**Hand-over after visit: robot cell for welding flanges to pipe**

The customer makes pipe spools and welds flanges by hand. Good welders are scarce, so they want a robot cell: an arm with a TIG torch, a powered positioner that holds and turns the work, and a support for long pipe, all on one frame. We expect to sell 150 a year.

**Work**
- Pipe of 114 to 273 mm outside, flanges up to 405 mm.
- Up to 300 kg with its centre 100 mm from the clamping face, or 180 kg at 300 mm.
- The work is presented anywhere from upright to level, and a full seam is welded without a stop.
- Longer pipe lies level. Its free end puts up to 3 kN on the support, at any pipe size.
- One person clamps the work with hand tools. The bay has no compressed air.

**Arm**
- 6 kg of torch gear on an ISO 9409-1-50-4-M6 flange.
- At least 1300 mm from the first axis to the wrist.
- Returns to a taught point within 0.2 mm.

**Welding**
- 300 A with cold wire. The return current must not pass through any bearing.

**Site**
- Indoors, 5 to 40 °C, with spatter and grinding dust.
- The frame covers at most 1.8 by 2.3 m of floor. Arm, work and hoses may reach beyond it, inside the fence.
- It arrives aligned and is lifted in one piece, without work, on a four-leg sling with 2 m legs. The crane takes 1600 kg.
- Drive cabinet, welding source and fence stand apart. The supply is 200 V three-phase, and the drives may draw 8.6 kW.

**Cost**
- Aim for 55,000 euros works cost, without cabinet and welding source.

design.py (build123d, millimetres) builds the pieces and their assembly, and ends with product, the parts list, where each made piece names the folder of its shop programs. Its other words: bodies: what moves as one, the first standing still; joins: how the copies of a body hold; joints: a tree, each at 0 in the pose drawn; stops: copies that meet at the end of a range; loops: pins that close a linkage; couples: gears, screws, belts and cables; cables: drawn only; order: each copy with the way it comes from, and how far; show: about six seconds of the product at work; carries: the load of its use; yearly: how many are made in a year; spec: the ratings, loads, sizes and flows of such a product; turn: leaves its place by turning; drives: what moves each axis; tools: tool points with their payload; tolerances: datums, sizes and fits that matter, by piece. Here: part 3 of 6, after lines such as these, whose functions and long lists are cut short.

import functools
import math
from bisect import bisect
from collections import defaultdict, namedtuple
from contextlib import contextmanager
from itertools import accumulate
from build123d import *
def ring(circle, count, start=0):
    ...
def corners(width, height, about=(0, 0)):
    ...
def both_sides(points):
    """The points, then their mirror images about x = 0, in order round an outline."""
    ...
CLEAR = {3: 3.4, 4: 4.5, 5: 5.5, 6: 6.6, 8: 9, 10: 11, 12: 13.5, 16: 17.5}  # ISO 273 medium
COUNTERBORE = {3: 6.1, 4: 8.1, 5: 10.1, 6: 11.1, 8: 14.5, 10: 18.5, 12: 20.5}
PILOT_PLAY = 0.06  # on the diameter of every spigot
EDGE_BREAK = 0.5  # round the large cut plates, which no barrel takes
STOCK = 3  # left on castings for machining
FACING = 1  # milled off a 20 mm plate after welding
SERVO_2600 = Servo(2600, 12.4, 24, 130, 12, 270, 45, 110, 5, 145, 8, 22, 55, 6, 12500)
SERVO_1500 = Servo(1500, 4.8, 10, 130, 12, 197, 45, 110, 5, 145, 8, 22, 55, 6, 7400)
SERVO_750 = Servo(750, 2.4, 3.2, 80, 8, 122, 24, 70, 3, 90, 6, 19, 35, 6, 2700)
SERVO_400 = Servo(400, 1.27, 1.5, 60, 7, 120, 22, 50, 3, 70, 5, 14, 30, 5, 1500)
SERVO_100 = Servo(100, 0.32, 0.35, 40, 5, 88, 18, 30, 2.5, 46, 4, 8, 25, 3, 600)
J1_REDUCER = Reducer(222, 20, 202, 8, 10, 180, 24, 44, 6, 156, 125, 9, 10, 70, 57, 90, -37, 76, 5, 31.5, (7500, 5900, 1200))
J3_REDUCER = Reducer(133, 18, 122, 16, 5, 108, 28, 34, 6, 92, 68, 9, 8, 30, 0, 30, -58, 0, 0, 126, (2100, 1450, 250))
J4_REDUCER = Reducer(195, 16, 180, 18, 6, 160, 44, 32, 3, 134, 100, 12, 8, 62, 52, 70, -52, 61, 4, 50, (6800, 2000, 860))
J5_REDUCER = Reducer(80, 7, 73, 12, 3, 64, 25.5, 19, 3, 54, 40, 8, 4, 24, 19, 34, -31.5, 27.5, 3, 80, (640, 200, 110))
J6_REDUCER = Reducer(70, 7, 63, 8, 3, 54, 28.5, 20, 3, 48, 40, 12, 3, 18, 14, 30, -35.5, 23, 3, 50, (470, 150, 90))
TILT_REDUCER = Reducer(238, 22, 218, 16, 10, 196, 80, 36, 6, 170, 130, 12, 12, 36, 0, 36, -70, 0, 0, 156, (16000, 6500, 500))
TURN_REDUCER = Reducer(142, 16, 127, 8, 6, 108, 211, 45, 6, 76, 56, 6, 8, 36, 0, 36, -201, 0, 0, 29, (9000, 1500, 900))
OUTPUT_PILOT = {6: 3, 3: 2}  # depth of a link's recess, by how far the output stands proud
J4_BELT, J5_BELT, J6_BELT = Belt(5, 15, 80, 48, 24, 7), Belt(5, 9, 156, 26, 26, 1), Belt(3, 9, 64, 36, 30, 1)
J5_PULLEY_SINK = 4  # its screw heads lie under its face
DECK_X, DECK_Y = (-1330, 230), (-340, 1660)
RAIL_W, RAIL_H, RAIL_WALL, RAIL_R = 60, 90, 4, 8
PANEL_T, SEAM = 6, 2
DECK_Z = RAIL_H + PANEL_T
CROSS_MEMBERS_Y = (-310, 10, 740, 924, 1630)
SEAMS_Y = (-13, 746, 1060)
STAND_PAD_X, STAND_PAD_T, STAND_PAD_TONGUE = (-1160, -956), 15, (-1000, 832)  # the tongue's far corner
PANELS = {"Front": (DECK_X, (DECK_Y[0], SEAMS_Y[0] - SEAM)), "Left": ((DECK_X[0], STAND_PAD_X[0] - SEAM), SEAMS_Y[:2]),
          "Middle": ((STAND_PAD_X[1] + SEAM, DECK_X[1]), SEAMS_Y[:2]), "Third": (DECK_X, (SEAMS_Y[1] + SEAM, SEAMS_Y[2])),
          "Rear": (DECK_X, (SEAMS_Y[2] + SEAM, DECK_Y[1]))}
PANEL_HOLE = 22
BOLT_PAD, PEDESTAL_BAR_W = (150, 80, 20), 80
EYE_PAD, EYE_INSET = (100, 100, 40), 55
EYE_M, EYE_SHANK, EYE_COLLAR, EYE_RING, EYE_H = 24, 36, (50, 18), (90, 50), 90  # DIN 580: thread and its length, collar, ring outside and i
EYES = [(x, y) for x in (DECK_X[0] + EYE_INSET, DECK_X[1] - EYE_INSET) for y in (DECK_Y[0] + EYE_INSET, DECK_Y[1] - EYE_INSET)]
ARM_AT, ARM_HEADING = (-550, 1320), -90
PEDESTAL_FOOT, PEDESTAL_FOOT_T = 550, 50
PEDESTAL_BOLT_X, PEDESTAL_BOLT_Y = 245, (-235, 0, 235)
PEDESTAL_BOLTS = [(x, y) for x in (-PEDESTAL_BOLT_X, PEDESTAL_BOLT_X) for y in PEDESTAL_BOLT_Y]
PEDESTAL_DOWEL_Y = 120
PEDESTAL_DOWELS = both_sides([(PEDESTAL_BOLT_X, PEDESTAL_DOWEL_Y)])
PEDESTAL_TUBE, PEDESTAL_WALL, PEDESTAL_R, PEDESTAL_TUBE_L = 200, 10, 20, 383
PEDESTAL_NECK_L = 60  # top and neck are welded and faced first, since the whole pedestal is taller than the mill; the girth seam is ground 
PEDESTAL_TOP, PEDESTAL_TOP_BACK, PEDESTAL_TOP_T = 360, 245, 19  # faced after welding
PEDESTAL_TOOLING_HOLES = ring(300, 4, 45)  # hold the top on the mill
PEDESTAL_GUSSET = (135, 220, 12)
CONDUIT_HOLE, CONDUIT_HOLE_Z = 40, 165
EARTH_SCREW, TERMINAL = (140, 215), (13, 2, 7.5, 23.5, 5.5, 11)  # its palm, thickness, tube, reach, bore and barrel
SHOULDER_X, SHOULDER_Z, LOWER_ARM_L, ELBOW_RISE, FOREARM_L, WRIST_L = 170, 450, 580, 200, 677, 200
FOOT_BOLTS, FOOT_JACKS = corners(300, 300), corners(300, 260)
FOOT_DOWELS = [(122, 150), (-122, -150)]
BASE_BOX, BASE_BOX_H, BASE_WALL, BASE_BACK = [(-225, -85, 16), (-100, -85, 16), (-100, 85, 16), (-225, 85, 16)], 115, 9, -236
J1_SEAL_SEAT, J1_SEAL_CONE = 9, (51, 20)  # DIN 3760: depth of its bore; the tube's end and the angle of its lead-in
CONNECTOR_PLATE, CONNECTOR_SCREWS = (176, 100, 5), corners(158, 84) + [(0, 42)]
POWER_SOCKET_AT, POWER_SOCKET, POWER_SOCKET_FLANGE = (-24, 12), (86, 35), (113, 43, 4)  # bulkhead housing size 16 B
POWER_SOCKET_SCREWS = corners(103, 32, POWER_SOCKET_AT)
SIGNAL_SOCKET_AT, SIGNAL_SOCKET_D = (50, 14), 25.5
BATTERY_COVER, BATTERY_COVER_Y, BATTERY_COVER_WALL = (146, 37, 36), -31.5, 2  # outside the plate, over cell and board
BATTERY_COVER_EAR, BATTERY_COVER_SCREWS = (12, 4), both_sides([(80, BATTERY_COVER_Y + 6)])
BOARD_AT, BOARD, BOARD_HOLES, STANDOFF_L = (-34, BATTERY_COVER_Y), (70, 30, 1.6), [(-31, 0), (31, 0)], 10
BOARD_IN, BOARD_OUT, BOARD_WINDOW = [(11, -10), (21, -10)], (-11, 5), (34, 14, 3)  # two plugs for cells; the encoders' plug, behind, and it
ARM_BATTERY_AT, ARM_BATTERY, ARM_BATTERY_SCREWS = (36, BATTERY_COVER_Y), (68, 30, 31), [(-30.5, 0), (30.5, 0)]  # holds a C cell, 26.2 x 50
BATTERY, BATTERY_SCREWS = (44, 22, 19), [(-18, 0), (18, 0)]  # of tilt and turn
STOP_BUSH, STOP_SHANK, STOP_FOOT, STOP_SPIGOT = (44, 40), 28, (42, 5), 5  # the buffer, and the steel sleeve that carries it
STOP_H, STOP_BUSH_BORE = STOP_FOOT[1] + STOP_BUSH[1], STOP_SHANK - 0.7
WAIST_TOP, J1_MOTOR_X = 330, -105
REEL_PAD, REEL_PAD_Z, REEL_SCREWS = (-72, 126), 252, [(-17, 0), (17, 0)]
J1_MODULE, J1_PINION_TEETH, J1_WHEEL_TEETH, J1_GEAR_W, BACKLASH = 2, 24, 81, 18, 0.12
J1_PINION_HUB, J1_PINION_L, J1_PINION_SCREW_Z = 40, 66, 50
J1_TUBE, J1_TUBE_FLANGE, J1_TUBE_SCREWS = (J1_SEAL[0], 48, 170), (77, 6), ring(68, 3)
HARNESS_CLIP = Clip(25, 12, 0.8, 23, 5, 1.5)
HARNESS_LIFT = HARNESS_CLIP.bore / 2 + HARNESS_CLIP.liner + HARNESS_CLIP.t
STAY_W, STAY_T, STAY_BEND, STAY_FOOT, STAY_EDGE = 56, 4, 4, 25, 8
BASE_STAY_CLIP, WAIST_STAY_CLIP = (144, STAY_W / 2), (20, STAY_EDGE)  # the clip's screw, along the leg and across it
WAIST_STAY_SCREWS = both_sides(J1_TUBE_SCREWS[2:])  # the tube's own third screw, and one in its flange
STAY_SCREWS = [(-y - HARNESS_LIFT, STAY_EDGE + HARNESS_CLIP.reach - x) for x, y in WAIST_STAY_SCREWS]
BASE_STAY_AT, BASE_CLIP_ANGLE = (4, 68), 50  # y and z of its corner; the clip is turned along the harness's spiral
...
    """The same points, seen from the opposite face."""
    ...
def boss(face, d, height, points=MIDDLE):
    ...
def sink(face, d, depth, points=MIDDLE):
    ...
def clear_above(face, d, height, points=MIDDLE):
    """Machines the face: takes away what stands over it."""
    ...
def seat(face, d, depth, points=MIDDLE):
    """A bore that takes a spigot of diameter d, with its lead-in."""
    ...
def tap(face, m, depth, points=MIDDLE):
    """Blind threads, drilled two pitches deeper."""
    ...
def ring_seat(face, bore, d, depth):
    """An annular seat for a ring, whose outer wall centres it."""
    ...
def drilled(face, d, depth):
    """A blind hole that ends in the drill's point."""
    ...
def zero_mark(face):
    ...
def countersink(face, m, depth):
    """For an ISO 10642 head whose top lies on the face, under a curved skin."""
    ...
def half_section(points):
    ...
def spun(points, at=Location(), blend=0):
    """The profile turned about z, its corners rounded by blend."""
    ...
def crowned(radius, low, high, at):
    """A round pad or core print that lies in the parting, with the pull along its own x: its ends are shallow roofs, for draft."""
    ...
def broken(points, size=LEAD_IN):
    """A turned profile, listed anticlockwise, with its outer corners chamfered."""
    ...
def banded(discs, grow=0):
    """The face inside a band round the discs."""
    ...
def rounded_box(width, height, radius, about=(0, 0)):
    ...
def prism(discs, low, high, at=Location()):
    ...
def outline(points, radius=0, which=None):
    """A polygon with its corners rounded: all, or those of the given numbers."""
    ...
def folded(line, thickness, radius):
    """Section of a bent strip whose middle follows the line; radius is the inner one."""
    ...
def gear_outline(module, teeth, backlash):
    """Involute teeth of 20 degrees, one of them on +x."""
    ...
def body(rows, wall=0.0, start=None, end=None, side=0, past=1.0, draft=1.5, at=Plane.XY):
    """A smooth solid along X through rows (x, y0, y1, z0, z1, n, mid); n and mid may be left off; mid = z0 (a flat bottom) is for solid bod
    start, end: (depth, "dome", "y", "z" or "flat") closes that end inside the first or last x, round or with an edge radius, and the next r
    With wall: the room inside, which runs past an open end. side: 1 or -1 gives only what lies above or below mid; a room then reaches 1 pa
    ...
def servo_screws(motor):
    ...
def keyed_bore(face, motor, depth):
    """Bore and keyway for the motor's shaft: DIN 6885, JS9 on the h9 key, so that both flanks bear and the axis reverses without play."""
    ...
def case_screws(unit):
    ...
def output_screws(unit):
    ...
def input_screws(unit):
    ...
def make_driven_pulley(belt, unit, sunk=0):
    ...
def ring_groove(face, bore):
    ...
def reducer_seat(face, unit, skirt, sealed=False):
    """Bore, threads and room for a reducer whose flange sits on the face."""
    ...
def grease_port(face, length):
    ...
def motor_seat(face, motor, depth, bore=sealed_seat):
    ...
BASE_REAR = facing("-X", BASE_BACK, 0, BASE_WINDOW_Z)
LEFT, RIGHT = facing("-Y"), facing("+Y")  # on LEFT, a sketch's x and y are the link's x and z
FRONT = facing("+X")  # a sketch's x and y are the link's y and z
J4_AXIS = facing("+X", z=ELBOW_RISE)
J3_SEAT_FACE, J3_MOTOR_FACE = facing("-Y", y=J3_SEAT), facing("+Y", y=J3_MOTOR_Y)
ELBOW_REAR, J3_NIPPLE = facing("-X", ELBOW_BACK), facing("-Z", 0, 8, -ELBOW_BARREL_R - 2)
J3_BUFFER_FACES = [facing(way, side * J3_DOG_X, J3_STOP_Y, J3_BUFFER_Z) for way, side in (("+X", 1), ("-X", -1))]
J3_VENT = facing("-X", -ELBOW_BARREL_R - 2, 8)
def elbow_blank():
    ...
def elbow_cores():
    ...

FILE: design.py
def make_elbow():
    with BuildPart() as elbow:
        add(elbow_blank())
        add(elbow_cores(), mode=Mode.SUBTRACT)
        clear_above(facing("-Y", y=ELBOW_FACE), 2 * ELBOW_BARREL_R + 6, 2 * STOCK)
        reducer_seat(J3_SEAT_FACE, J3_REDUCER, J3_SEAT - ELBOW_FACE, sealed=True)
        clear_above(J3_MOTOR_FACE, 2 * ELBOW_BARREL_R + 6, 80)
        motor_seat(J3_MOTOR_FACE, SERVO_750, 40, seat)
        ring_groove(J3_MOTOR_FACE, J3_MOTOR_O_RING)
        clear_above(J3_NIPPLE, 80, 2 * STOCK)
        for port in (J3_NIPPLE, J3_VENT):
            grease_port(port, 43)
        clear_above(J4_AXIS * level(ELBOW_COLLAR), 2 * ELBOW_DRUM_R + 4, 2 * STOCK)
        reducer_seat(J4_AXIS * level(J4_SEAT), J4_REDUCER, ELBOW_COLLAR - J4_SEAT)
        sink(J4_AXIS * level(J4_SEAT), J4_REDUCER.body + PILOT_PLAY, J4_SEAT - ELBOW_ROOM_X + 1)
        tap(facing("+X", ELBOW_LUG_X), 10, 18, [ELBOW_LUG_HOLE])  # for a lifting eye
        with Locations((ELBOW_BACK - 5, 20, 230)):
            Box(10, 300, 300, mode=Mode.SUBTRACT)
        tap(ELBOW_REAR, 6, 12, flipped(ELBOW_PLATE_SCREWS))
        tap(ELBOW_REAR, 8, 14, flipped(FEEDER_BRACKET_SCREWS))
        tap(ELBOW_REAR, 10, 18, flipped([ELBOW_LUG_HOLE]))
        sink(facing("+X", ELBOW_FRONT), SIGHT_HOLE, ELBOW_FRONT - ELBOW_ROOM_X + 4, [SIGHT_HOLE_AT])
        sink(J3_BUFFER_FACES[0], 4, 2 * J3_DOG_X)
        zero_mark(facing("+X", ELBOW_BARREL_R + 1, -44))
        zero_mark(facing("-Y", 86, 2 - ELBOW_DRUM_R, ELBOW_RISE))
    return elbow.part


J5_SEAT_FACE, J5_CARRIER_FACE = facing("+Y", FOREARM_L, J5_SEAT), facing("-Y", J5_MOTOR_X, J5_CARRIER_Y)
J5_CARRIER_ROOM = rounded_box(CARRIER[0] + 8, CARRIER[1] + 6, 10)
FOREARM_ROOT_FACE, FOREARM_SIDE_FACE = facing("-X", FOREARM_ROOT), facing("-Y", y=FOREARM_SIDE)
BELT_GUARD_FACE = facing("-Y", y=BELT_GUARD_Y)

ROOT_SCREW_FACES = [Rot(angle, 0, 0) * Pos(ROOT_SCREW_X, 0, ROOT_SCREW_R) for angle in ROOT_SCREW_ANGLES]


def stadium(radius):
    """The outline of the belt tray and its cover."""
    return [(TRAY_FROM, 0, radius), (FOREARM_L, 0, radius - TRAY_TAPER)]


@functools.cache
def forearm_blank():
    with BuildPart() as blank:
        add(body(FOREARM_ROWS, end=(49, "y")))
        add(crowned(100, FOREARM_ROOT - 2.5, FOREARM_ROOT + 2, FRONT * TURNED))
        add(crowned(J5_REDUCER.od / 2, -100, J5_SEAT + 2, facing("+Y", FOREARM_L) * TURNED))
    return blank.part


@functools.cache
def forearm_cores():
    (middle, length, height), (x, hole) = FOREARM_WINDOW, FOREARM_CABLE_HOLE
    with BuildPart() as room:
        add(body(FOREARM_REAR_ROOM))
        add(body(FOREARM_FRONT_ROOM))
        add(crowned(ADAPTER_SPIGOT[0] / 2 - STOCK, 70, FOREARM_WALL_X + 2, FRONT * TURNED))
        add(prism([(middle + s * (length - height) / 2, 0, height / 2) for s in (-1, 1)], -140, 0, LEFT))
        add(prism(stadium(TRAY_R), -TRAY_FLOOR, 165, LEFT))
        add(prism(rounded_box(*J5_WINDOW, 5, (J5_MOTOR_X, 0)), 60, 100, LEFT))
        add(prism(rounded_box(J5_PLUG_NOTCH[0] / 2, J5_PLUG_NOTCH[1], 5, (J5_MOTOR_X - J5_PLUG_NOTCH[0] / 4, 0)), 60, 100, LEFT))
        add(prism(rounded_box(*FOREARM_HAND_HOLE), 275, 315, FRONT))
        boss(facing("-Y", x, -60), hole, 40)
        for point in BELT_GUARD_SCREWS:  # leaves the guard's posts
            r, height = BELT_GUARD_POST / 2, TRAY_FLOOR - BELT_GUARD_Y
            add(spun([(0, -height), (r + 3, -height), (r + 1, 2 - height), (r, 2), (0, 2)], BELT_GUARD_FACE * Pos(*point)), mode=Mode.SUBTRACT)
    return [room.part]


def make_forearm():
    with BuildPart() as arm:
        add(forearm_blank())
        add(forearm_cores(), mode=Mode.SUBTRACT)
        clear_above(FOREARM_ROOT_FACE, 216, 10)
        seat(FOREARM_ROOT_FACE, ADAPTER_SPIGOT[0], ADAPTER_SPIGOT[1] + 1)
        for face in ROOT_SCREW_FACES:
            countersink(face, 8, ROOT_SCREW_R - ADAPTER_SPIGOT[0] / 2 + 1)
        zero_mark(facing("-Y", ROOT_SCREW_X - 6, -102))
        zero_mark(facing("+Z", FOREARM_L, -96, 49))
        with BuildSketch(FOREARM_SIDE_FACE):
            add(banded(stadium(COVER_R + 14)))
            add(banded(stadium(TRAY_R - 5)), mode=Mode.SUBTRACT)
        extrude(amount=12, mode=Mode.SUBTRACT)
        clear_above(BELT_GUARD_FACE, BELT_GUARD_POST + 4, STOCK, BELT_GUARD_SCREWS)
        tap(BELT_GUARD_FACE, 4, 11.5, BELT_GUARD_SCREWS)
        tap(FOREARM_SIDE_FACE, 4, 8, COVER_SCREWS)
        add(prism(J5_CARRIER_ROOM, 0, J5_CARRIER_Y - FOREARM_SIDE, J5_CARRIER_FACE), mode=Mode.SUBTRACT)
        sink(J5_CARRIER_FACE, 4, 11, CARRIER_SLOTS)
        reducer_seat(J5_SEAT_FACE, J5_REDUCER, 2 * STOCK)
    return arm.part


ADAPTER_H, ADAPTER_PILOT_R = ADAPTER_FLANGE[1] + ADAPTER_SPIGOT[1], (J4_REDUCER.out_d + PILOT_PLAY) / 2
ADAPTER_PROFILE = broken([(FOREARM_BORE / 2, 2), (ADAPTER_PILOT_R, 2), (ADAPTER_PILOT_R, 0), (ADAPTER_FLANGE[0] / 2, 0), (ADAPTER_FLANGE[0] / 2, ADAPTER_FLANGE[1]), (ADAPTER_SPIGOT[0] / 2, ADAPTER_FLANGE[1]),
                          (ADAPTER_SPIGOT[0] / 2, ADAPTER_H), (ADAPTER_DISH / 2, ADAPTER_H), (ADAPTER_DISH / 2, ADAPTER_WALL), (FOREARM_BORE / 2, ADAPTER_WALL)])


def make_forearm_adapter():
    with BuildPart() as adapter:
        revolve(half_section(ADAPTER_PROFILE), Axis.Z)
        sink(level(ADAPTER_WALL), CLEAR[J4_REDUCER.out_m], ADAPTER_WALL, output_screws(J4_REDUCER))
        for angle in ROOT_SCREW_ANGLES:
            sink(Rot(0, 0, angle) * facing("+X", ADAPTER_SPIGOT[0] / 2, 0, ROOT_SCREW_X - ADAPTER_X), 8, ADAPTER_SPIGOT[0] / 2 - ADAPTER_DISH / 2 + 1)
    return adapter.part


HANGING = Plane(origin=(0, 0, 0), x_dir=(0, 0, -1), z_dir=(1, 0, 0))
WRIST_OUTPUT_Y = J5_SEAT + J5_REDUCER.out_z
WRIST_RECESS_Y = WRIST_OUTPUT_Y - OUTPUT_PILOT[J5_REDUCER.proud]
WRIST_JOINT_FACE, WRIST_HUB_FACE = facing("+Y", y=WRIST_FACE), facing("+Y", y=WRIST_HUB_Y[1])


@functools.cache
def wrist_blank():
    with BuildPart() as blank:
        add(body(WRIST_ROWS, start=(46, "y"), end=(24, "y"), at=HANGING))
        add(crowned(WRIST_HUB_R, WRIST_HUB_Y[0] - 2, WRIST_HUB_Y[1] + 2, RIGHT))
    return blank.part

def wrist_cores():
    return [crowned(J5_REDUCER.od / 2 - 1.5, -150, WRIST_RECESS_Y - STOCK - 1, RIGHT)]


def make_wrist_link():
    outer, inner = facing("-Y", y=WRIST_HUB_Y[0]), facing("+Y", y=WRIST_HUB_Y[1])
    with BuildPart() as link:
        add(wrist_blank())
        add(wrist_cores(), mode=Mode.SUBTRACT)
        clear_above(outer, 2 * WRIST_HUB_R + 4, 2 * STOCK)
        sink(outer, WRIST_BORE, WRIST_RECESS_Y - WRIST_HUB_Y[0])
        seat(facing("-Y", y=WRIST_RECESS_Y), J5_REDUCER.out_d, OUTPUT_PILOT[J5_REDUCER.proud])
        clear_above(inner, 2 * WRIST_HUB_R + 4, 2 * STOCK)
        sink(inner, WRIST_POCKET, WRIST_HUB_Y[1] - WRIST_OUTPUT_Y - WRIST_WALL)
        seat(facing("+Y", y=WRIST_OUTPUT_Y + WRIST_WALL), J5_REDUCER.shaft, WRIST_WALL)
        sink(inner, CLEAR[J5_REDUCER.out_m], 20, output_screws(J5_REDUCER))
        tap(inner, 3, 7, flipped(WRIST_COVER_SCREWS + WRIST_BACK_SCREWS))
        tap(inner, 4, 9, flipped([WRIST_CLIP_AT]))
        with Locations((0, WRIST_FACE + 5, J6_TOP - 40)):
            Box(100, 10, 100, mode=Mode.SUBTRACT)
        sink(WRIST_JOINT_FACE, CLEAR[6], 16, flipped(WRIST_SCREWS))
        clear_above(facing("-Y", y=WRIST_SCREW_Y), COUNTERBORE[6], 25, WRIST_SCREWS)
        sink(WRIST_JOINT_FACE, 6.02, 9, flipped(WRIST_DOWELS))
        zero_mark(facing("+X", WRIST_HUB_R, -74))
    return link.part


# ================================================================ the arm's other pieces
def make_twist_housing():
    with BuildPart() as housing:
        add(prism(J6_HOUSING, J6_SHOULDER, J6_TOP))
        boss(level(J6_SKIRT), 2 * J6_HOUSING_R, J6_SHOULDER - J6_SKIRT)
        reducer_seat(facing("-Z", z=J6_SEAT), J6_REDUCER, J6_SEAT - J6_SKIRT)
        add(prism(J6_BELT_ROOM, J6_BELT_FLOOR - 1, J6_TOP), mode=Mode.SUBTRACT)
        sink(level(J6_TOP), J6_FLUTE_D, J6_TOP - J6_FLUTE_Z, J6_FLUTES)
        tap(level(J6_TOP), 4, 9, J6_PLATE_SCREWS)
        tap(facing("-Y", y=WRIST_FACE), 6, 13, WRIST_SCREWS)
        sink(facing("-Y", y=WRIST_FACE), 5.98, 8, WRIST_DOWELS)
        zero_mark(facing("+Y", 0, J6_HOUSING_R, J6_SEAT + 5))
    return housing.part


J5_SLEEVE_L, J5_SLEEVE_SPIGOT = WRIST_OUTPUT_Y + WRIST_WALL - J5_SLEEVE_END, (J5_REDUCER.shaft, WRIST_WALL - 1)
J5_SLEEVE_PROFILE = broken([(J5_SLEEVE[1] / 2, -J5_SLEEVE_L), (J5_SLEEVE[0] / 2, -J5_SLEEVE_L), (J5_SLEEVE[0] / 2, -J5_SLEEVE_SPIGOT[1]), (J5_SLEEVE_SPIGOT[0] / 2, -J5_SLEEVE_SPIGOT[1]),
                            (J5_SLEEVE_SPIGOT[0] / 2, 0), (J5_SLEEVE_FLANGE[0] / 2, 0), (J5_SLEEVE_FLANGE[0] / 2, J5_SLEEVE_FLANGE[1]), (J5_SLEEVE[1] / 2 + 2, J5_SLEEVE_FLANGE[1]), (J5_SLEEVE[1] / 2, 0)], 0.5)


def make_j5_cable_sleeve():
    """Its flange seats on the wrist link at z = 0, under the screws of the reducer's output."""
    with BuildPart() as sleeve:
        revolve(half_section(J5_SLEEVE_PROFILE), Axis.Z)
        sink(level(J5_SLEEVE_FLANGE[1]), CLEAR[J5_REDUCER.out_m], J5_SLEEVE_FLANGE[1], output_screws(J5_REDUCER))
    return sleeve.part


def make_belt_guard():
    t, depth = BELT_GUARD_T, TRAY_FLOOR - BELT_GUARD_Y - 2
    with BuildPart() as guard:
        extrude(banded(BELT_GUARD), t)
        extrude(banded(BELT_GUARD_CHUTE, t), -depth)
        add(prism(BELT_GUARD_CHUTE, -depth, t), mode=Mode.SUBTRACT)
        fillet(guard.faces().sort_by(Axis.Z)[-1].inner_wires()[0].edges(), 1.5)
        with BuildSketch(Plane.XY.offset(t)):
            add(banded(BELT_GUARD))
            add(banded(BELT_GUARD, -t), mode=Mode.SUBTRACT)
        extrude(amount=BELT_GUARD_RIM)
        sink(level(t), J5_SLEEVE[0] + 2, t, [(FOREARM_L, 0)])
        sink(level(t), CLEAR[4], t, BELT_GUARD_SCREWS)
    return guard.part


STOP_SLEEVE_PROFILE = [(CLEAR[16] / 2, -STOP_SPIGOT), *broken([(0, -STOP_SPIGOT), (STOP_SHANK / 2, -STOP_SPIGOT), (STOP_SHANK / 2, 0), (STOP_FOOT[0] / 2, 0), (STOP_FOOT[0] / 2, STOP_FOOT[1]),
                                                               (STOP_SHANK / 2, STOP_FOOT[1]), (STOP_SHANK / 2, STOP_H), (0, STOP_H)], 0.4)[1:-1], (CLEAR[16] / 2, STOP_H)]


def make_stop_sleeve():
    with BuildPart() as sleeve:
        revolve(half_section(STOP_SLEEVE_PROFILE), Axis.Z)
    return sleeve.part


def make_twist_plate():
    with BuildPart() as plate:
        extrude(banded(J6_PLATE), J6_PLATE_T)
        top = level(J6_PLATE_T)
        sink(top, SERVO_100.pilot + 0.3, J6_PLATE_T, [(J6_MOTOR_X, 0)])
        sink(top * Pos(J6_MOTOR_X, 0), SERVO_100.m, J6_PLATE_T, servo_screws(SERVO_100))
        sink(top, J6_REDUCER.bore, J6_PLATE_T)
        sink(top, J6_SIGHT_HOLE, J6_PLATE_T, [J6_SIGHT_HOLE_AT])
        with BuildSketch():
            with Locations(*J6_PLATE_SCREWS):
                SlotCenterToCenter(J6_SLOT_TRAVEL, CLEAR[4])
        extrude(amount=J6_PLATE_T, mode=Mode.SUBTRACT)
    return plate.part


def make_motor_carrier():
    """Slides in its slots to tension the belt."""
    with BuildPart() as plate:
        with BuildSketch():
            RectangleRounded(*CARRIER[:2], 8)
            Circle(SERVO_400.pilot / 2 + 0.15, mode=Mode.SUBTRACT)
            with Locations(*CARRIER_SLOTS):
                SlotCenterToCenter(SLOT_TRAVEL, CLEAR[4], mode=Mode.SUBTRACT)
        extrude(amount=CARRIER[2])
        sink(level(CARRIER[2]), SERVO_400.m, CARRIER[2], servo_screws(SERVO_400))
    return plate.part


def make_wrist_cover():
    """A dome over the bend axis' cables, and a hood over the twist motor. It is open toward the link, and goes on along the bend axis, over the plugged motor."""
    (rear, front, side), (radius, height), wall, y = HOOD, WRIST_DOME, WRIST_COVER_WALL, WRIST_HUB_Y[1]
    hood = rounded_box(front - rear, side - y + 12, 6, ((front + rear) / 2, (side + y) / 2 - 6))
    with BuildPart() as cover:
        add(prism(hood, HOOD_SILL, HOOD_TOP))
        fillet(cover.edges().group_by(Axis.Z)[-1], HOOD_R)
        add(spun([(0, y), (WRIST_HUB_R - 2, y), (WRIST_HUB_R - 2, y + 3), (radius, y + 3), (radius - 8, y + height), (0, y + height)], RIGHT))
        add(prism([(a, b, r - wall) for a, b, r in hood], HOOD_SILL, HOOD_TOP - wall - 1), mode=Mode.SUBTRACT)
        add(spun([(0, y), (radius - wall, y), (radius - 8 - wall, y + height - wall), (0, y + height - wall)], RIGHT), mode=Mode.SUBTRACT)
        with Locations((front + HOOD_GAP, y + wall + HOOD_GAP)):  # the room of its back
            Box(100, 30, 300, align=(Align.MAX, Align.MAX, Align.CENTER), mode=Mode.SUBTRACT)
        sink(facing("+Y", y=y + 3), CLEAR[3], 3, flipped(WRIST_COVER_SCREWS))
    return cover.part


def make_wrist_cover_back():
    """Stays on the link, under the cables, and closes the hood on that side."""
    rear, front, side = HOOD
    with BuildPart() as back:
        extrude(outline(flipped([(rear, HOOD_SILL), (front, HOOD_SILL), (front, HOOD_TOP), (rear, HOOD_TOP)]), HOOD_R, [3]), WRIST_COVER_WALL)
        boss(level(0), 2 * WRIST_HUB_R - 4, WRIST_COVER_WALL)
        split(bisect_by=Plane.YZ.offset(front), keep=Keep.BOTTOM)
        sink(level(WRIST_COVER_WALL), WRIST_POCKET, WRIST_COVER_WALL)
        sink(level(WRIST_COVER_WALL), CLEAR[3], WRIST_COVER_WALL, flipped(WRIST_BACK_SCREWS))
        sink(level(WRIST_COVER_WALL), CLEAR[4], WRIST_COVER_WALL, flipped([WRIST_CLIP_AT]))
    return back.part


def make_forearm_cover():
    with BuildPart() as cover:
        extrude(banded(stadium(COVER_R)), COVER_H)
        fillet(cover.edges().group_by(Axis.Z)[-1], COVER_H - COVER_LIP - 2)
        extrude(banded(stadium(TRAY_R - 1)), COVER_H - COVER_WALL, mode=Mode.SUBTRACT)
        add(prism(rounded_box(CARRIER[0] + 8, CARRIER[1], 8, (J5_MOTOR_X, 0)), 0, 1), mode=Mode.SUBTRACT)
        sink(level(COVER_LIP), 4.8, COVER_LIP, COVER_SCREWS)  # ISO 273 coarse
        clear_above(level(COVER_LIP), 11, COVER_H, COVER_SCREWS)
    return cover.part


def make_hub_cover(hub):
    with BuildPart() as cover:
        boss(level(0), hub.cover, HUB_COVER_T)
        sink(level(HUB_COVER_T), CLEAR[4], HUB_COVER_T, hub.screws)
    return cover.part


BASE_STAY = Location(Plane((BASE_BACK, *BASE_STAY_AT), x_dir=WAYS["+Z"], z_dir=WAYS["+Y"]))
WAIST_STAY = Location(Plane((HARNESS_CLIP.reach + STAY_EDGE, -HARNESS_LIFT, WAIST_TOP + J1_TUBE_FLANGE[1]), x_dir=WAYS["-Y"], z_dir=WAYS["-X"]))


def make_connector_plate():
    width, height, t = CONNECTOR_PLATE
    with BuildPart() as plate:
        extrude(banded(rounded_box(width, height, 6)), t)
        add(prism(rounded_box(*POWER_SOCKET, 4, POWER_SOCKET_AT), 0, t), mode=Mode.SUBTRACT)
        sink(level(t), CLEAR[5], t, CONNECTOR_SCREWS)
        sink(level(t), 4, t, POWER_SOCKET_SCREWS + BATTERY_COVER_SCREWS)
        sink(level(t), SIGNAL_SOCKET_D, t, [SIGNAL_SOCKET_AT])
        sink(Pos(*BOARD_AT, t), 3, t, BOARD_HOLES)
        add(prism(rounded_box(*BOARD_WINDOW, BOARD_OUT), 0, t, Pos(*BOARD_AT)), mode=Mode.SUBTRACT)
        sink(Pos(*ARM_BATTERY_AT, t), 3, t, ARM_BATTERY_SCREWS)
        sink(BASE_REAR.inverse() * BASE_STAY * RIGHT, 4, t, flipped(STAY_SCREWS))
    return plate.part


def make_battery_cover():
    (length, width, height), wall, (ear, t) = BATTERY_COVER, BATTERY_COVER_WALL, BATTERY_COVER_EAR
    plan = rounded_box(length, width, wall + 2, (0, BATTERY_COVER_Y))
    with BuildPart() as cover:
        extrude(banded(plan), height)
        fillet(cover.edges().group_by(Axis.Z)[-1], wall)
        extrude(banded([(x, y, ear / 2) for x, y in BATTERY_COVER_SCREWS]), t)
        extrude(banded(plan, -wall), height - wall, mode=Mode.SUBTRACT)
        sink(level(t), 4.8, t, BATTERY_COVER_SCREWS)  # ISO 273 coarse
    return cover.part


def make_battery_board():
    with BuildPart() as board:
        Box(*BOARD, align=UP)
        sink(level(BOARD[2]), 3.2, BOARD[2], BOARD_HOLES)
    return board.part


J4_CARRIER_FACE = Pos(*J4_MOTOR) * Rot(0, 0, J4_MOTOR_ANGLE)  # on the elbow plate


def make_elbow_plate():
    with BuildPart() as plate:
        extrude(banded(ELBOW_PLATE), ELBOW_PLATE_T)
        top = level(ELBOW_PLATE_T)
        sink(top, CLEAR[6], ELBOW_PLATE_T, ELBOW_PLATE_SCREWS)
        sink(top * J4_CARRIER_FACE, SERVO_400.pilot + SLOT_TRAVEL + 1, ELBOW_PLATE_T)
        sink(top * J4_CARRIER_FACE, 4, ELBOW_PLATE_T, CARRIER_SLOTS)
        sink(top * Pos(0, ELBOW_RISE), J4_TUBE[0] + 0.4, ELBOW_PLATE_T)
        sink(top * Pos(0, ELBOW_RISE), 4, ELBOW_PLATE_T, flipped(J4_TUBE_SCREWS))
        sink(top, CLEAR[8], ELBOW_PLATE_T, FEEDER_BRACKET_SCREWS)
        sink(top, SIGHT_HOLE, ELBOW_PLATE_T, [J4_SPAN_HOLE])
    return plate.part


def tube_profile(tube, flange, cone=None):
    """cone: diameter and angle of the end that enters a seal."""
    (outside, bore, length), (d, t) = tube, flange
    tip = [(cone[0] / 2, -length), (outside / 2, (outside - cone[0]) / 2 / math.tan(math.radians(cone[1])) - length)] if cone else [(outside / 2, -length)]
    return broken([(bore / 2, -length), *tip, (outside / 2, 0), (d / 2, 0), (d / 2, t), (bore / 2, t)], 0.5)


def make_cable_tube(tube, flange, screws, m, cone=None):
    with BuildPart() as guide:
        revolve(half_section(tube_profile(tube, flange, cone)), Axis.Z)
        sink(level(flange[1]), CLEAR[m], flange[1], screws)
    return guide.part


def stay_line(clip):
    return [(STAY_FOOT, STAY_T / 2), (STAY_T / 2, STAY_T / 2), (STAY_T / 2, clip[0] + STAY_EDGE)]


def make_stay(clip):
    """Its foot seats on y = 0, its clip on x = 0."""
    with BuildPart() as stay:
        extrude(folded(stay_line(clip), STAY_T, STAY_BEND), STAY_W, dir=(0, 0, 1))
        sink(LEFT, CLEAR[4], STAY_T, STAY_SCREWS)
        sink(facing("-X", 0, *clip), HARNESS_CLIP.m, STAY_T)
    return stay.part


def gear_radius(module, teeth):
    return module * (teeth + 2) / 2


def wheel_profile(module, teeth, width, bore, pilot):
    """Blank of a gear that seats at z = 2, in a recess."""
    r, recess = gear_radius(module, teeth), (pilot + PILOT_PLAY) / 2
    return [(bore / 2, 2), (recess, 2), (recess, 0.5), (recess + 0.5, 0), (r, 0), (r, width), (bore / 2, width)]


J1_WHEEL = (J1_MODULE, J1_WHEEL_TEETH, J1_GEAR_W, J1_REDUCER.bore + 1, J1_REDUCER.in_d)
TURN_PINION = (TURN_MODULE, TURN_PINION_TEETH, TURN_PINION_W, 30, TURN_REDUCER.out_d)


def make_bolted_gear(sizes, backlash, screws, m):
    module, teeth, width = sizes[:3]
    with BuildPart() as gear:
        extrude(gear_outline(module, teeth, backlash), width, dir=(0, 0, 1))
        add(spun([(0, 0), *wheel_profile(*sizes)[3::-1], (sizes[3] / 2, width), (0, width)]), mode=Mode.SUBTRACT)
        sink(level(width), CLEAR[m], width, screws)
    return gear.part


J1_PINION_R, J1_PINION_W = gear_radius(J1_MODULE, J1_PINION_TEETH), J1_GEAR_W + 2
J1_PINION_BLANK = [(SERVO_1500.shaft / 2 + 0.01, 0), (J1_PINION_R, 0), (J1_PINION_R, J1_PINION_W), (J1_PINION_HUB / 2, J1_PINION_W), (J1_PINION_HUB / 2, J1_PINION_L),
                   (SERVO_1500.shaft / 2 + 0.01, J1_PINION_L)]


def make_j1_pinion():
    with BuildPart() as pinion:
        extrude(gear_outline(J1_MODULE, J1_PINION_TEETH, BACKLASH), J1_PINION_W, dir=(0, 0, 1))
        boss(level(0), J1_PINION_HUB, J1_PINION_L)
        keyed_bore(level(J1_PINION_L), SERVO_1500, J1_PINION_L)
        sink(facing("-X", -J1_PINION_HUB / 2, 0, J1_PINION_SCREW_Z), 6, J1_PINION_HUB / 2)
    return pinion.part


FLANGE_PROFILE = broken([(J6_REDUCER.bore / 2, 0), ((J6_REDUCER.out_d + PILOT_PLAY) / 2, 0), ((J6_REDUCER.out_d + PILOT_PLAY) / 2, -2), (FLANGE_D / 2, -2), (FLANGE_D / 2, FLANGE_T),
                         (FLANGE_PILOT / 2, FLANGE_T), (FLANGE_PILOT / 2, FLANGE_T - FLANGE_PILOT_DEPTH), (J6_REDUCER.bore / 2, FLANGE_T - FLANGE_PILOT_DEPTH)], 0.4)


def make_tool_flange():
    with BuildPart() as flange:
        revolve(half_section(FLANGE_PROFILE), Axis.Z)
        sink(level(FLANGE_T), CLEAR[3], FLANGE_T, FLANGE_FIXING)
        sink(level(FLANGE_T), COUNTERBORE[3], 4, FLANGE_FIXING)
        tap(level(FLANGE_T), 6, 7.5, FLANGE_SCREWS)
        sink(level(FLANGE_T), 6.02, 7, [FLANGE_PIN])
        zero_mark(facing("-Y", 0, -FLANGE_D / 2, FLANGE_T / 2))
    return flange.part


INSULATOR_PROFILE = broken([(9, -4), ((FLANGE_PILOT - PILOT_PLAY) / 2, -4), ((FLANGE_PILOT - PILOT_PLAY) / 2, 0), (INSULATOR[0] / 2, 0), (INSULATOR[0] / 2, INSULATOR[1]), (9, INSULATOR[1])])


def make_torch_insulator():
    with BuildPart() as disc:
        revolve(half_section(INSULATOR_PROFILE), Axis.Z)
        top = level(INSULATOR[1])
        sink(top, CLEAR[6], INSULATOR[1], FLANGE_SCREWS)
        sink(top, 13, INSULATOR[1] - INSULATOR_FLOOR, FLANGE_SCREWS)  # for washers
        tap(top, 4, 12, SENSOR_SCREWS)
        sink(facing("-Z"), 5.97, 7, [FLANGE_PIN])
    return disc.part


TORCH_BRACKET_BODY = [(0, 0, TORCH_BRACKET_R[0]), (TORCH_OFFSET, 0, TORCH_BRACKET_R[1])]
TORCH_BRACKET_ENDS = (-TORCH_BRACKET_R[0] - TORCH_EAR[0] + 4, TORCH_OFFSET + TORCH_BRACKET_R[1] + TORCH_EAR[0] - 4)
TORCH_CLAMP_SCREWS = [(TORCH_BRACKET_ENDS[0] + 6.5, TORCH_BRACKET_T / 2), (TORCH_BRACKET_ENDS[1] - 6.5, TORCH_BRACKET_T / 2)]


TORCH_KEY_FACE = facing("-Y", 0, TORCH_KEY[2] - TORCH_KEY[1] - SENSOR_STEM[0] / 2, TORCH_BRACKET_T / 2)
TORCH_BRACKET_BORES = [(0, SENSOR_STEM[0] + 0.02), (TORCH_OFFSET, TORCH_GRIP + 0.02)]


def torch_bracket_outline():
    with BuildSketch() as plan:
        add(banded(TORCH_BRACKET_BODY))
        with Locations((sum(TORCH_BRACKET_ENDS) / 2, 0)):
            Rectangle(TORCH_BRACKET_ENDS[1] - TORCH_BRACKET_ENDS[0], TORCH_EAR[1])
        fillet([v for v in plan.vertices() if abs(abs(v.Y) - TORCH_EAR[1] / 2) < 0.01 and min(abs(v.X - end) for end in TORCH_BRACKET_ENDS) > 1], 5.5)
    return plan.face()


def make_torch_bracket():
    """Two slit clamps: the sensor's stem at the origin, the torch on +x."""
    with BuildPart() as bracket:
        extrude(torch_bracket_outline(), TORCH_BRACKET_T)
        for (x, d), end in zip(TORCH_BRACKET_BORES, TORCH_BRACKET_ENDS):
            sink(level(TORCH_BRACKET_T), d, TORCH_BRACKET_T, [(x, 0)])
            with Locations(((x + end) / 2, 0)):
                Box(abs(end - x), TORCH_SLIT, TORCH_BRACKET_T, align=UP, mode=Mode.SUBTRACT)
        side = facing("-Y", y=-TORCH_EAR[1] / 2)
        sink(side, 5, TORCH_EAR[1], TORCH_CLAMP_SCREWS)
        sink(side, CLEAR[5], TORCH_EAR[1] / 2, TORCH_CLAMP_SCREWS)
        sink(TORCH_KEY_FACE, TORCH_KEY[0] - 0.02, TORCH_KEY[1])
    return bracket.part


FEEDER_BRACKET = [(FEEDER_AT[0] - FEEDER[0] / 2, FEEDER_AT[1] - FEEDER_BRACKET_T / 2), (ELBOW_BACK - ELBOW_PLATE_T - FEEDER_BRACKET_T / 2, FEEDER_AT[1] - FEEDER_BRACKET_T / 2),
                  (ELBOW_BACK - ELBOW_PLATE_T - FEEDER_BRACKET_T / 2, FEEDER_BRACKET_Y)]
FEEDER_BRACKET_FOOT = facing("-X", ELBOW_BACK - ELBOW_PLATE_T - FEEDER_BRACKET_T, 0, -FEEDER_BRACKET_Z[0])
FEEDER_BRACKET_BACK = facing("-Y", FEEDER_AT[0], FEEDER_AT[1] - FEEDER_BRACKET_T, FEEDER_AT[2] - FEEDER_BRACKET_Z[0])


def make_feeder_bracket():
    with BuildPart() as bracket:
        extrude(folded(FEEDER_BRACKET, FEEDER_BRACKET_T, FEEDER_BRACKET_R), FEEDER_BRACKET_Z[1] - FEEDER_BRACKET_Z[0], dir=(0, 0, 1))
        break_edges()
        sink(FEEDER_BRACKET_FOOT, CLEAR[8], FEEDER_BRACKET_T, flipped(FEEDER_BRACKET_SCREWS))
        sink(FEEDER_BRACKET_BACK, CLEAR[6], FEEDER_BRACKET_T, FEEDER_SCREWS)
    return bracket.part


def make_reel_bracket():
    """Its x and y are the waist's y and z."""
    with BuildPart() as bracket:
        extrude(folded(REEL_BRACKET, REEL_BRACKET_T, 8), REEL_BRACKET_W, dir=(0, 0, 1))
        break_edges()
        sink(facing("+Y", REEL_PAD[1], REEL_PAD_Z + REEL_BRACKET_T, REEL_BRACKET_W / 2), CLEAR[8], REEL_BRACKET_T, [(y, x) for x, y in REEL_SCREWS])
        sink(facing("+X", REEL_BRACKET[-1][0] + REEL_BRACKET_T / 2, REEL_Z, REEL_BRACKET_W / 2), CLEAR[12], REEL_BRACKET_T)
    return bracket.part


def make_hose_eye():
    with BuildPart() as eye:
        extrude(banded([(0, 0, 12), *rounded_box(*HOSE_EYE[:2], 8, (0, HOSE_EYE_AT[1]))[1:], (8 - HOSE_EYE[0] / 2, HOSE_EYE_AT[1] - HOSE_EYE[1] / 2 + 8, 8)]), HOSE_EYE_T)
        sink(level(HOSE_EYE_T), HOSE_EYE[2], HOSE_EYE_T, [HOSE_EYE_AT])
        sink(level(HOSE_EYE_T), CLEAR[10], HOSE_EYE_T)
    return eye.part


def make_shoulder_cover():
    return make_hub_cover(SHOULDER_HUB)


def make_elbow_cover():
    return make_hub_cover(ELBOW_HUB)


def make_j1_cable_tube():
    with BuildPart() as tube:
        add(make_cable_tube(J1_TUBE, J1_TUBE_FLANGE, J1_TUBE_SCREWS, 4, J1_SEAL_CONE))
        sink(level(J1_TUBE_FLANGE[1]), 4, J1_TUBE_FLANGE[1], WAIST_STAY_SCREWS[1:])
    return tube.part


def make_base_stay():
    return make_stay(BASE_STAY_CLIP)


def make_waist_stay():
    return make_stay(WAIST_STAY_CLIP)


def make_j4_cable_tube():
    return make_cable_tube(J4_TUBE, J4_TUBE_FLANGE, J4_TUBE_SCREWS, 4)


def make_j1_wheel():
    return make_bolted_gear(J1_WHEEL, BACKLASH, input_screws(J1_REDUCER), J1_REDUCER.in_m)


def make_turn_pinion():
    return make_bolted_gear(TURN_PINION, TURN_BACKLASH, output_screws(TURN_REDUCER), TURN_REDUCER.out_m)


def make_j4_driven_pulley():
    return make_driven_pulley(J4_BELT, J4_REDUCER)


def make_j5_driven_pulley():
    return make_driven_pulley(J5_BELT, J5_REDUCER, J5_PULLEY_SINK)


def make_j6_driven_pulley():
    return make_driven_pulley(J6_BELT, J6_REDUCER)


# ================================================================ deck and pedestal
def make_box_tube(width, height, wall, radius, length):
    """Stands along z."""
    with BuildPart() as tube:
        with BuildSketch():
            RectangleRounded(width, height, radius)
            RectangleRounded(width - 2 * wall, height - 2 * wall, radius - wall, mode=Mode.SUBTRACT)
        extrude(amount=length)
    return tube.part


def break_edges(sides=("+Z", "-Z")):
    """Chamfers the outline of the plate in hand, on the faces that look these ways."""
    open_faces = [face for face in faces().filter_by(Plane.XY) for side in sides if face.normal_at().dot(Vector(WAYS[side])) > 0]
    chamfer([edge for face in open_faces for edge in face.outer_wire().edges()], EDGE_BREAK)


def make_plate(size, *holes, radius=2, dressed=False):
    """A rectangle about the origin, with through holes given as (diameter, points)."""
    with BuildPart() as plate:
        with BuildSketch():
            RectangleRounded(*size[:2], radius) if radius else Rectangle(*size[:2])
        extrude(amount=size[2])
        if dressed:
            break_edges()
        for d, points in holes:
            sink(level(size[2]), d, size[2], points)
    return plate.part


def make_gusset(size, hole=None):
    """The square corner lies at the origin."""
    width, height, t = size
    with BuildPart() as gusset:
        extrude(outline([(0, 0), (width, 0), (width, t), (t / 2, height), (0, height)]), t)
        if hole:
            sink(level(t), hole[2], t, [hole[:2]])
    return gusset.part


RAIL_L, CROSS_MEMBER_L = DECK_Y[1] - DECK_Y[0], DECK_X[1] - DECK_X[0] - 2 * RAIL_W
PEDESTAL_BAR_Y = (CROSS_MEMBERS_Y[3] + RAIL_W / 2, CROSS_MEMBERS_Y[4] - RAIL_W / 2)


def bracket_place(x, beam, side):
    return Pos(x, POSITIONER_Y + beam * BEAM_OFFSET + side * (BEAM[0] + BRACKET[1]) / 2, DECK_Z) * Rot(0, 0, 90 + 90 * side)


def make_side_rail():
    with BuildPart() as rail:
        add(make_box_tube(RAIL_W, RAIL_H, RAIL_WALL, RAIL_R, RAIL_L))
        break_edges()
    return rail.part


def make_cross_member():
    return make_box_tube(RAIL_W, RAIL_H, RAIL_WALL, RAIL_R, CROSS_MEMBER_L)


def panel_middle(name):
    return [sum(span) / 2 for span in PANELS[name]]

def make_panel(name, dressed=True):
    ((x0, x1), (y0, y1)), (mx, my) = PANELS[name], panel_middle(name)
    bolts = [(ARM_AT[0] + x, ARM_AT[1] + y) for x, y in PEDESTAL_BOLTS + PEDESTAL_DOWELS] + [tuple((bracket_place(*b) * Pos(*p)).position)[:2] for b in BRACKETS for p in BRACKET_BOLTS]
    inside = [(x - mx, y - my) for x, y in bolts + EYES if x0 < x < x1 and y0 < y < y1]
    return make_plate((x1 - x0, y1 - y0, PANEL_T), *[(PANEL_HOLE, inside)] * bool(inside), dressed=dressed)


def make_front_panel():
    return make_panel("Front")


def make_left_panel():
    return make_panel("Left")


def make_middle_panel():
    return make_panel("Middle")


def make_third_panel():
    with BuildPart() as panel:
        add(make_panel("Third", dressed=False))
        notch = [(STAND_PAD_X[0] - SEAM, 0), (STAND_PAD_TONGUE[0] + SEAM, 0), *[(x, STAND_PAD_TONGUE[1] + SEAM) for x in (STAND_PAD_TONGUE[0] + SEAM, STAND_PAD_X[0] - SEAM)]]
        extrude(outline(notch, 2).moved(Pos(*panel_middle("Third")).inverse()), PANEL_T, mode=Mode.SUBTRACT)
        break_edges()
    return panel.part


def make_rear_panel():
    return make_panel("Rear")


def make_bolt_pad():
    return make_plate(BOLT_PAD, (16, [(x, 0) for x, y in BRACKET_BOLTS]), radius=0)


def make_pedestal_bar():
    middle = ARM_AT[1] - sum(PEDESTAL_BAR_Y) / 2
    return make_plate((PEDESTAL_BAR_W, PEDESTAL_BAR_Y[1] - PEDESTAL_BAR_Y[0], BOLT_PAD[2]), (16, [(0, middle + y) for y in PEDESTAL_BOLT_Y]), (16.02, [(0, middle + PEDESTAL_DOWEL_Y)]), radius=0, dressed=True)


def make_stand_pad():
    """The origin lies under the middle of the stand."""
    (left, right), (near, far), (x, y) = STAND_PAD_X, SEAMS_Y[:2], STAND_PAD_TONGUE
    with BuildPart() as pad:
        extrude(outline([(left, near), (right, near), (right, far), (x, far), (x, y), (left, y)], 2).moved(Pos(*STAND_AT).inverse()), STAND_PAD_T)
        break_edges()
        sink(level(STAND_PAD_T), 12, STAND_PAD_T, STAND_BOLTS)
        sink(level(STAND_PAD_T), JACK_HOLE, STAND_PAD_T, [(0, y) for y in (0, *GUIDES_Y)])
    return pad.part


def make_eye_pad():
    return make_plate(EYE_PAD, (EYE_M, MIDDLE), radius=5)


def make_pedestal_foot():
    return make_plate((PEDESTAL_FOOT, PEDESTAL_FOOT, PEDESTAL_FOOT_T), (CLEAR[16], PEDESTAL_BOLTS), (15.98, PEDESTAL_DOWELS), radius=5, dressed=True)


def make_pedestal_column():
    with BuildPart() as column:
        add(make_box_tube(PEDESTAL_TUBE, PEDESTAL_TUBE, PEDESTAL_WALL, PEDESTAL_R, PEDESTAL_TUBE_L))
        for way, side in (("-X", -1), ("+X", 1)):  # the torch lead passes through
            sink(facing(way, side * PEDESTAL_TUBE / 2, 0, CONDUIT_HOLE_Z), CONDUIT_HOLE, PEDESTAL_WALL)
    return column.part


def make_pedestal_neck():
    return make_box_tube(PEDESTAL_TUBE, PEDESTAL_TUBE, PEDESTAL_WALL, PEDESTAL_R, PEDESTAL_NECK_L)


def make_pedestal_gusset():
    return make_gusset(PEDESTAL_GUSSET)


def make_pedestal_top():
    with BuildPart() as top:
        extrude(outline([(-PEDESTAL_TOP / 2, -PEDESTAL_TOP / 2), (PEDESTAL_TOP / 2, -PEDESTAL_TOP / 2), (PEDESTAL_TOP / 2, PEDESTAL_TOP_BACK), (-PEDESTAL_TOP / 2, PEDESTAL_TOP_BACK)], 10), PEDESTAL_TOP_T)
        break_edges()
        sink(level(PEDESTAL_TOP_T), 16, PEDESTAL_TOP_T, FOOT_BOLTS)
        sink(level(PEDESTAL_TOP_T) * Rot(0, 0, ARM_HEADING), 11.98, PEDESTAL_TOP_T, FOOT_DOWELS)
        sink(level(PEDESTAL_TOP_T), CLEAR[8], PEDESTAL_TOP_T, PEDESTAL_TOOLING_HOLES)
        for point in PEDESTAL_TOOLING_HOLES:
            drilled(Pos(*point, PEDESTAL_TOP_T), COUNTERBORE[8], 8)
        sink(level(PEDESTAL_TOP_T), 8, PEDESTAL_TOP_T, [EARTH_SCREW])  # masked bare round it
    return top.part


# ================================================================ positioner
BEAM_L = BEAM_X[1] - BEAM_X[0]


def make_beam_tube():
    return make_box_tube(*BEAM, BEAM_WALL, 2 * BEAM_WALL, BEAM_L)


def make_beam_plate():
    with BuildPart() as plate:
        extrude(outline(corners(BEAM_L, BEAM[0], (sum(BEAM_X) / 2, 0)), 2), BEAM_PLATE_T)
        sink(level(BEAM_PLATE_T), 16, BEAM_PLATE_T, COLUMN_BOLTS)
        sink(level(BEAM_PLATE_T), 10.02, BEAM_PLATE_T, COLUMN_DOWELS)
    return plate.part


def make_beam_bracket():
    return make_plate(BRACKET, (CLEAR[16], BRACKET_BOLTS), radius=0)


def make_beam_gusset():
    return make_gusset(BRACKET_GUSSET)


def make_column_gusset():
    return make_gusset(COLUMN_GUSSET, COLUMN_GUSSET_HOLE)


def make_column_foot():
    return make_plate(COLUMN_FOOT, (CLEAR[16], COLUMN_BOLTS), (9.98, COLUMN_DOWELS), radius=5)


def make_column_shim():
    """Slides in from the side, round the screws and the dowel."""
    with BuildPart() as shim:
        add(make_plate(SHIM))
        for x, y in COLUMN_BOLTS[:2] + COLUMN_DOWELS[:1]:
            add(prism([(x, y - SHIM_Y + reach, CLEAR[16] / 2) for reach in (0, SHIM[1])], 0, SHIM[2]), mode=Mode.SUBTRACT)
    return shim.part


def column_points(inset=0):
    """Up the right side of a column and over its chamfer."""
    x, top, cut = COLUMN_W / 2 - inset, COLUMN_H - inset, COLUMN_CHAMFER - inset * (2 - math.sqrt(2))
    return [(x, 0), (x, top - cut), (x - cut, top)]


def column_outline():
    return outline(both_sides(column_points()), COLUMN_BEND + COLUMN_WRAP_T, range(1, 5))


COLUMN_WRAP = column_points(COLUMN_WRAP_T / 2) + [(0, COLUMN_H - COLUMN_WRAP_T / 2)]


def make_column_wrap():
    with BuildPart() as wrap:
        extrude(folded(COLUMN_WRAP, COLUMN_WRAP_T, COLUMN_BEND), COLUMN_WRAP_W, dir=(0, 0, 1))
    return wrap.part


def make_column_frame():
    with BuildPart() as frame:
        extrude(column_outline(), COLUMN_FRAME_T)
        extrude(outline([(x, y or COLUMN_FRAME_W) for x, y in both_sides(column_points(COLUMN_FRAME_W))], 8), COLUMN_FRAME_T, mode=Mode.SUBTRACT)
        sink(level(COLUMN_FRAME_T), 5, COLUMN_FRAME_T, COLUMN_SCREWS)
        sink(Pos(0, COLUMN_AXIS, COLUMN_FRAME_T), 22, COLUMN_FRAME_T, case_screws(TILT_REDUCER))  # notches for the driver
    return frame.part


def make_idle_wall():
    with BuildPart() as wall:
        extrude(column_outline(), COLUMN_WALL_T)
        axis = Pos(0, COLUMN_AXIS, COLUMN_WALL_T)
        sink(axis, TRUNNION_D + 16, COLUMN_WALL_T)
        sink(axis, 12, COLUMN_WALL_T, BEARING_BOLTS)
    return wall.part


TILT_SEAT_FACE = facing("-Z", 0, COLUMN_AXIS, FACING)


def make_drive_wall():
    """The gearhead's flange seats in a recess that is faced with its bore, after welding."""
    with BuildPart() as wall:
        extrude(column_outline(), COLUMN_WALL_T)
        clear_above(TILT_SEAT_FACE, TILT_REDUCER.od + 2, FACING)
        seat(TILT_SEAT_FACE, TILT_REDUCER.body, COLUMN_WALL_T)
        sink(TILT_SEAT_FACE, CLEAR[TILT_REDUCER.m], COLUMN_WALL_T, case_screws(TILT_REDUCER))
        sink(Pos(0, COLUMN_AXIS, COLUMN_WALL_T), CLEAR[8], COLUMN_WALL_T, WALL_TOOLING_HOLES)
        zero_mark(facing("+Y", 0, COLUMN_H, COLUMN_WALL_T / 2))
    return wall.part


TILT_STOP_HOLE = ((TILT_BUFFER[0] - TILT_STOP[0]) / 2, (TILT_STOP[1] - TILT_BUFFER[0]) / 2)


def make_tilt_stop():
    """Stands on the drive wall with its edge at -y; the tilt axis lies on -x."""
    return make_plate(TILT_STOP, (TILT_BUFFER_STUD[0], [TILT_STOP_HOLE]), radius=0)


def make_column_cover(window=0):
    with BuildPart() as cover:
        extrude(column_outline(), COLUMN_COVER_T)
        break_edges()
        sink(level(COLUMN_COVER_T), CLEAR[5], COLUMN_COVER_T, COLUMN_SCREWS)
        if window:  # the tilt motor stands out here
            add(prism(rounded_box(window, window + 30, 8, (0, COLUMN_AXIS)), 0, COLUMN_COVER_T), mode=Mode.SUBTRACT)
            sink(Pos(*TILT_BATTERY_AT, COLUMN_COVER_T), 3, COLUMN_COVER_T, BATTERY_SCREWS)
        else:
            sink(Pos(0, NAMEPLATE_Z, COLUMN_COVER_T), 3, COLUMN_COVER_T, NAMEPLATE_SCREWS)
    return cover.part


def make_idle_cover():
    return make_column_cover()


def make_drive_cover():
    return make_column_cover(SERVO_2600.frame + 10)


def make_nameplate():
    return make_plate(NAMEPLATE, (CLEAR[3], NAMEPLATE_SCREWS))


def cradle_points(inset=0):
    """Round the +x end of the cradle."""
    x, y, cut = CRADLE[0] / 2 - inset, CRADLE[1] / 2 - inset, CRADLE_CHAMFER - inset * (2 - math.sqrt(2))
    return [(x - cut, -y), (x, cut - y), (x, y - cut), (x - cut, y)]


def cradle_outline():
    return outline(both_sides(cradle_points()), COLUMN_BEND + CRADLE_END_T)


CRADLE_END = [(CRADLE_SIDE_L / 2 - 20, (CRADLE_END_T - CRADLE[1]) / 2), *cradle_points(CRADLE_END_T / 2), (CRADLE_SIDE_L / 2 - 20, (CRADLE[1] - CRADLE_END_T) / 2)]
TURN_MOTOR_AT = Rot(0, 0, TURN_MOTOR_ANGLE) * Pos(TURN_MOTOR_R, 0) * Rot(0, 0, 180)
GUARD_SCREWS = ring(2 * GUARD_SCREW_R, 4, 36)


def make_cradle_top():
    with BuildPart() as top:
        extrude(cradle_outline(), CRADLE_TOP_T)
        break_edges()
        face = level(CRADLE_TOP_T)
        ring_seat(face, *SLEW_INNER[:2], SLEW_RECESS)
        seat(face * TURN_MOTOR_AT, TURN_REDUCER.body, CRADLE_TOP_T)
        sink(face, 12, CRADLE_TOP_T, SLEW_INNER_SCREWS)
        sink(face * TURN_MOTOR_AT, CLEAR[TURN_REDUCER.m], CRADLE_TOP_T, TURN_REDUCER_SCREWS)
        sink(face, 6, CRADLE_TOP_T, GUARD_SCREWS)
        sink(face * TURNED, 6, CRADLE_TOP_T, BRUSH_PLATE_SCREWS)
        sink(face, COLLECTOR_HOLE, CRADLE_TOP_T)
        zero_mark(facing("+X", CRADLE[0] / 2, 0, CRADLE_TOP_T / 2))
    return top.part


def make_cradle_floor():
    with BuildPart() as floor:
        extrude(cradle_outline(), CRADLE_FLOOR_T)
        break_edges()
        face = level(CRADLE_FLOOR_T)
        sink(face * TURN_MOTOR_AT, TURN_REDUCER.od + 6, CRADLE_FLOOR_T)
        sink(face, CRADLE_CABLE_HOLE[2], CRADLE_FLOOR_T, [CRADLE_CABLE_HOLE[:2]])
        add(prism(rounded_box(*HATCH), 0, CRADLE_FLOOR_T), mode=Mode.SUBTRACT)
        sink(face, 6, CRADLE_FLOOR_T, HATCH_SCREWS)
        sink(face * Pos(*TURN_BATTERY_AT), 3, CRADLE_FLOOR_T, BATTERY_SCREWS)
        with Locations(*both_sides([(CRADLE_RIB_X, y) for y in RIB_TABS])):
            Box(CRADLE_RIB_T + 0.6, RIB_TAB + 0.6, CRADLE_FLOOR_T, align=UP, mode=Mode.SUBTRACT)
    return floor.part


def make_hatch_cover():
    return make_plate(HATCH_COVER, (CLEAR[6], HATCH_SCREWS), radius=10, dressed=True)


def make_cradle_end():
    with BuildPart() as end:
        extrude(folded(CRADLE_END, CRADLE_END_T, COLUMN_BEND), CRADLE_WALL_H, dir=(0, 0, 1))
    return end.part


def make_cradle_side(*holes):
    length = 2 * CRADLE_END[0][0]
    with BuildPart() as side:
        add(make_plate((length, CRADLE_WALL_H, CRADLE_SIDE_T), *[(d, [(x, z - CRADLE_WALL_MID) for x, z in points]) for d, points in holes], radius=0))
        with Locations((0, (CRADLE_RUN_OUT - CRADLE_WALL_H) / 2, CRADLE_SIDE_T)):
            Box(length, CRADLE_RUN_OUT, FACING, align=DOWN, mode=Mode.SUBTRACT)
    return side.part


def make_idle_side():
    return make_cradle_side((10, TRUNNION_SCREWS), (TRUNNION_SPIGOT + 0.02, MIDDLE), (8, CRADLE_SIDE_HOLES))


def make_drive_side():
    return make_cradle_side((12, DRIVE_BAR_SCREWS), (10.02, DRIVE_BAR_DOWELS))


def make_cradle_rib():
    with BuildPart() as rib:
        with BuildSketch():
            Rectangle(2 * (CRADLE_SEAT_Y - CRADLE_SIDE_T), CRADLE_WALL_H)
            with Locations(*[(y, -CRADLE_WALL_H / 2) for y in RIB_TABS]):
                Rectangle(RIB_TAB, CRADLE_FLOOR_T)
        extrude(amount=CRADLE_RIB_T)
        sink(level(CRADLE_RIB_T), CRADLE_CABLE_HOLE[2], CRADLE_RIB_T, both_sides([(RIB_HOLES_Y, 0)]))
    return rib.part
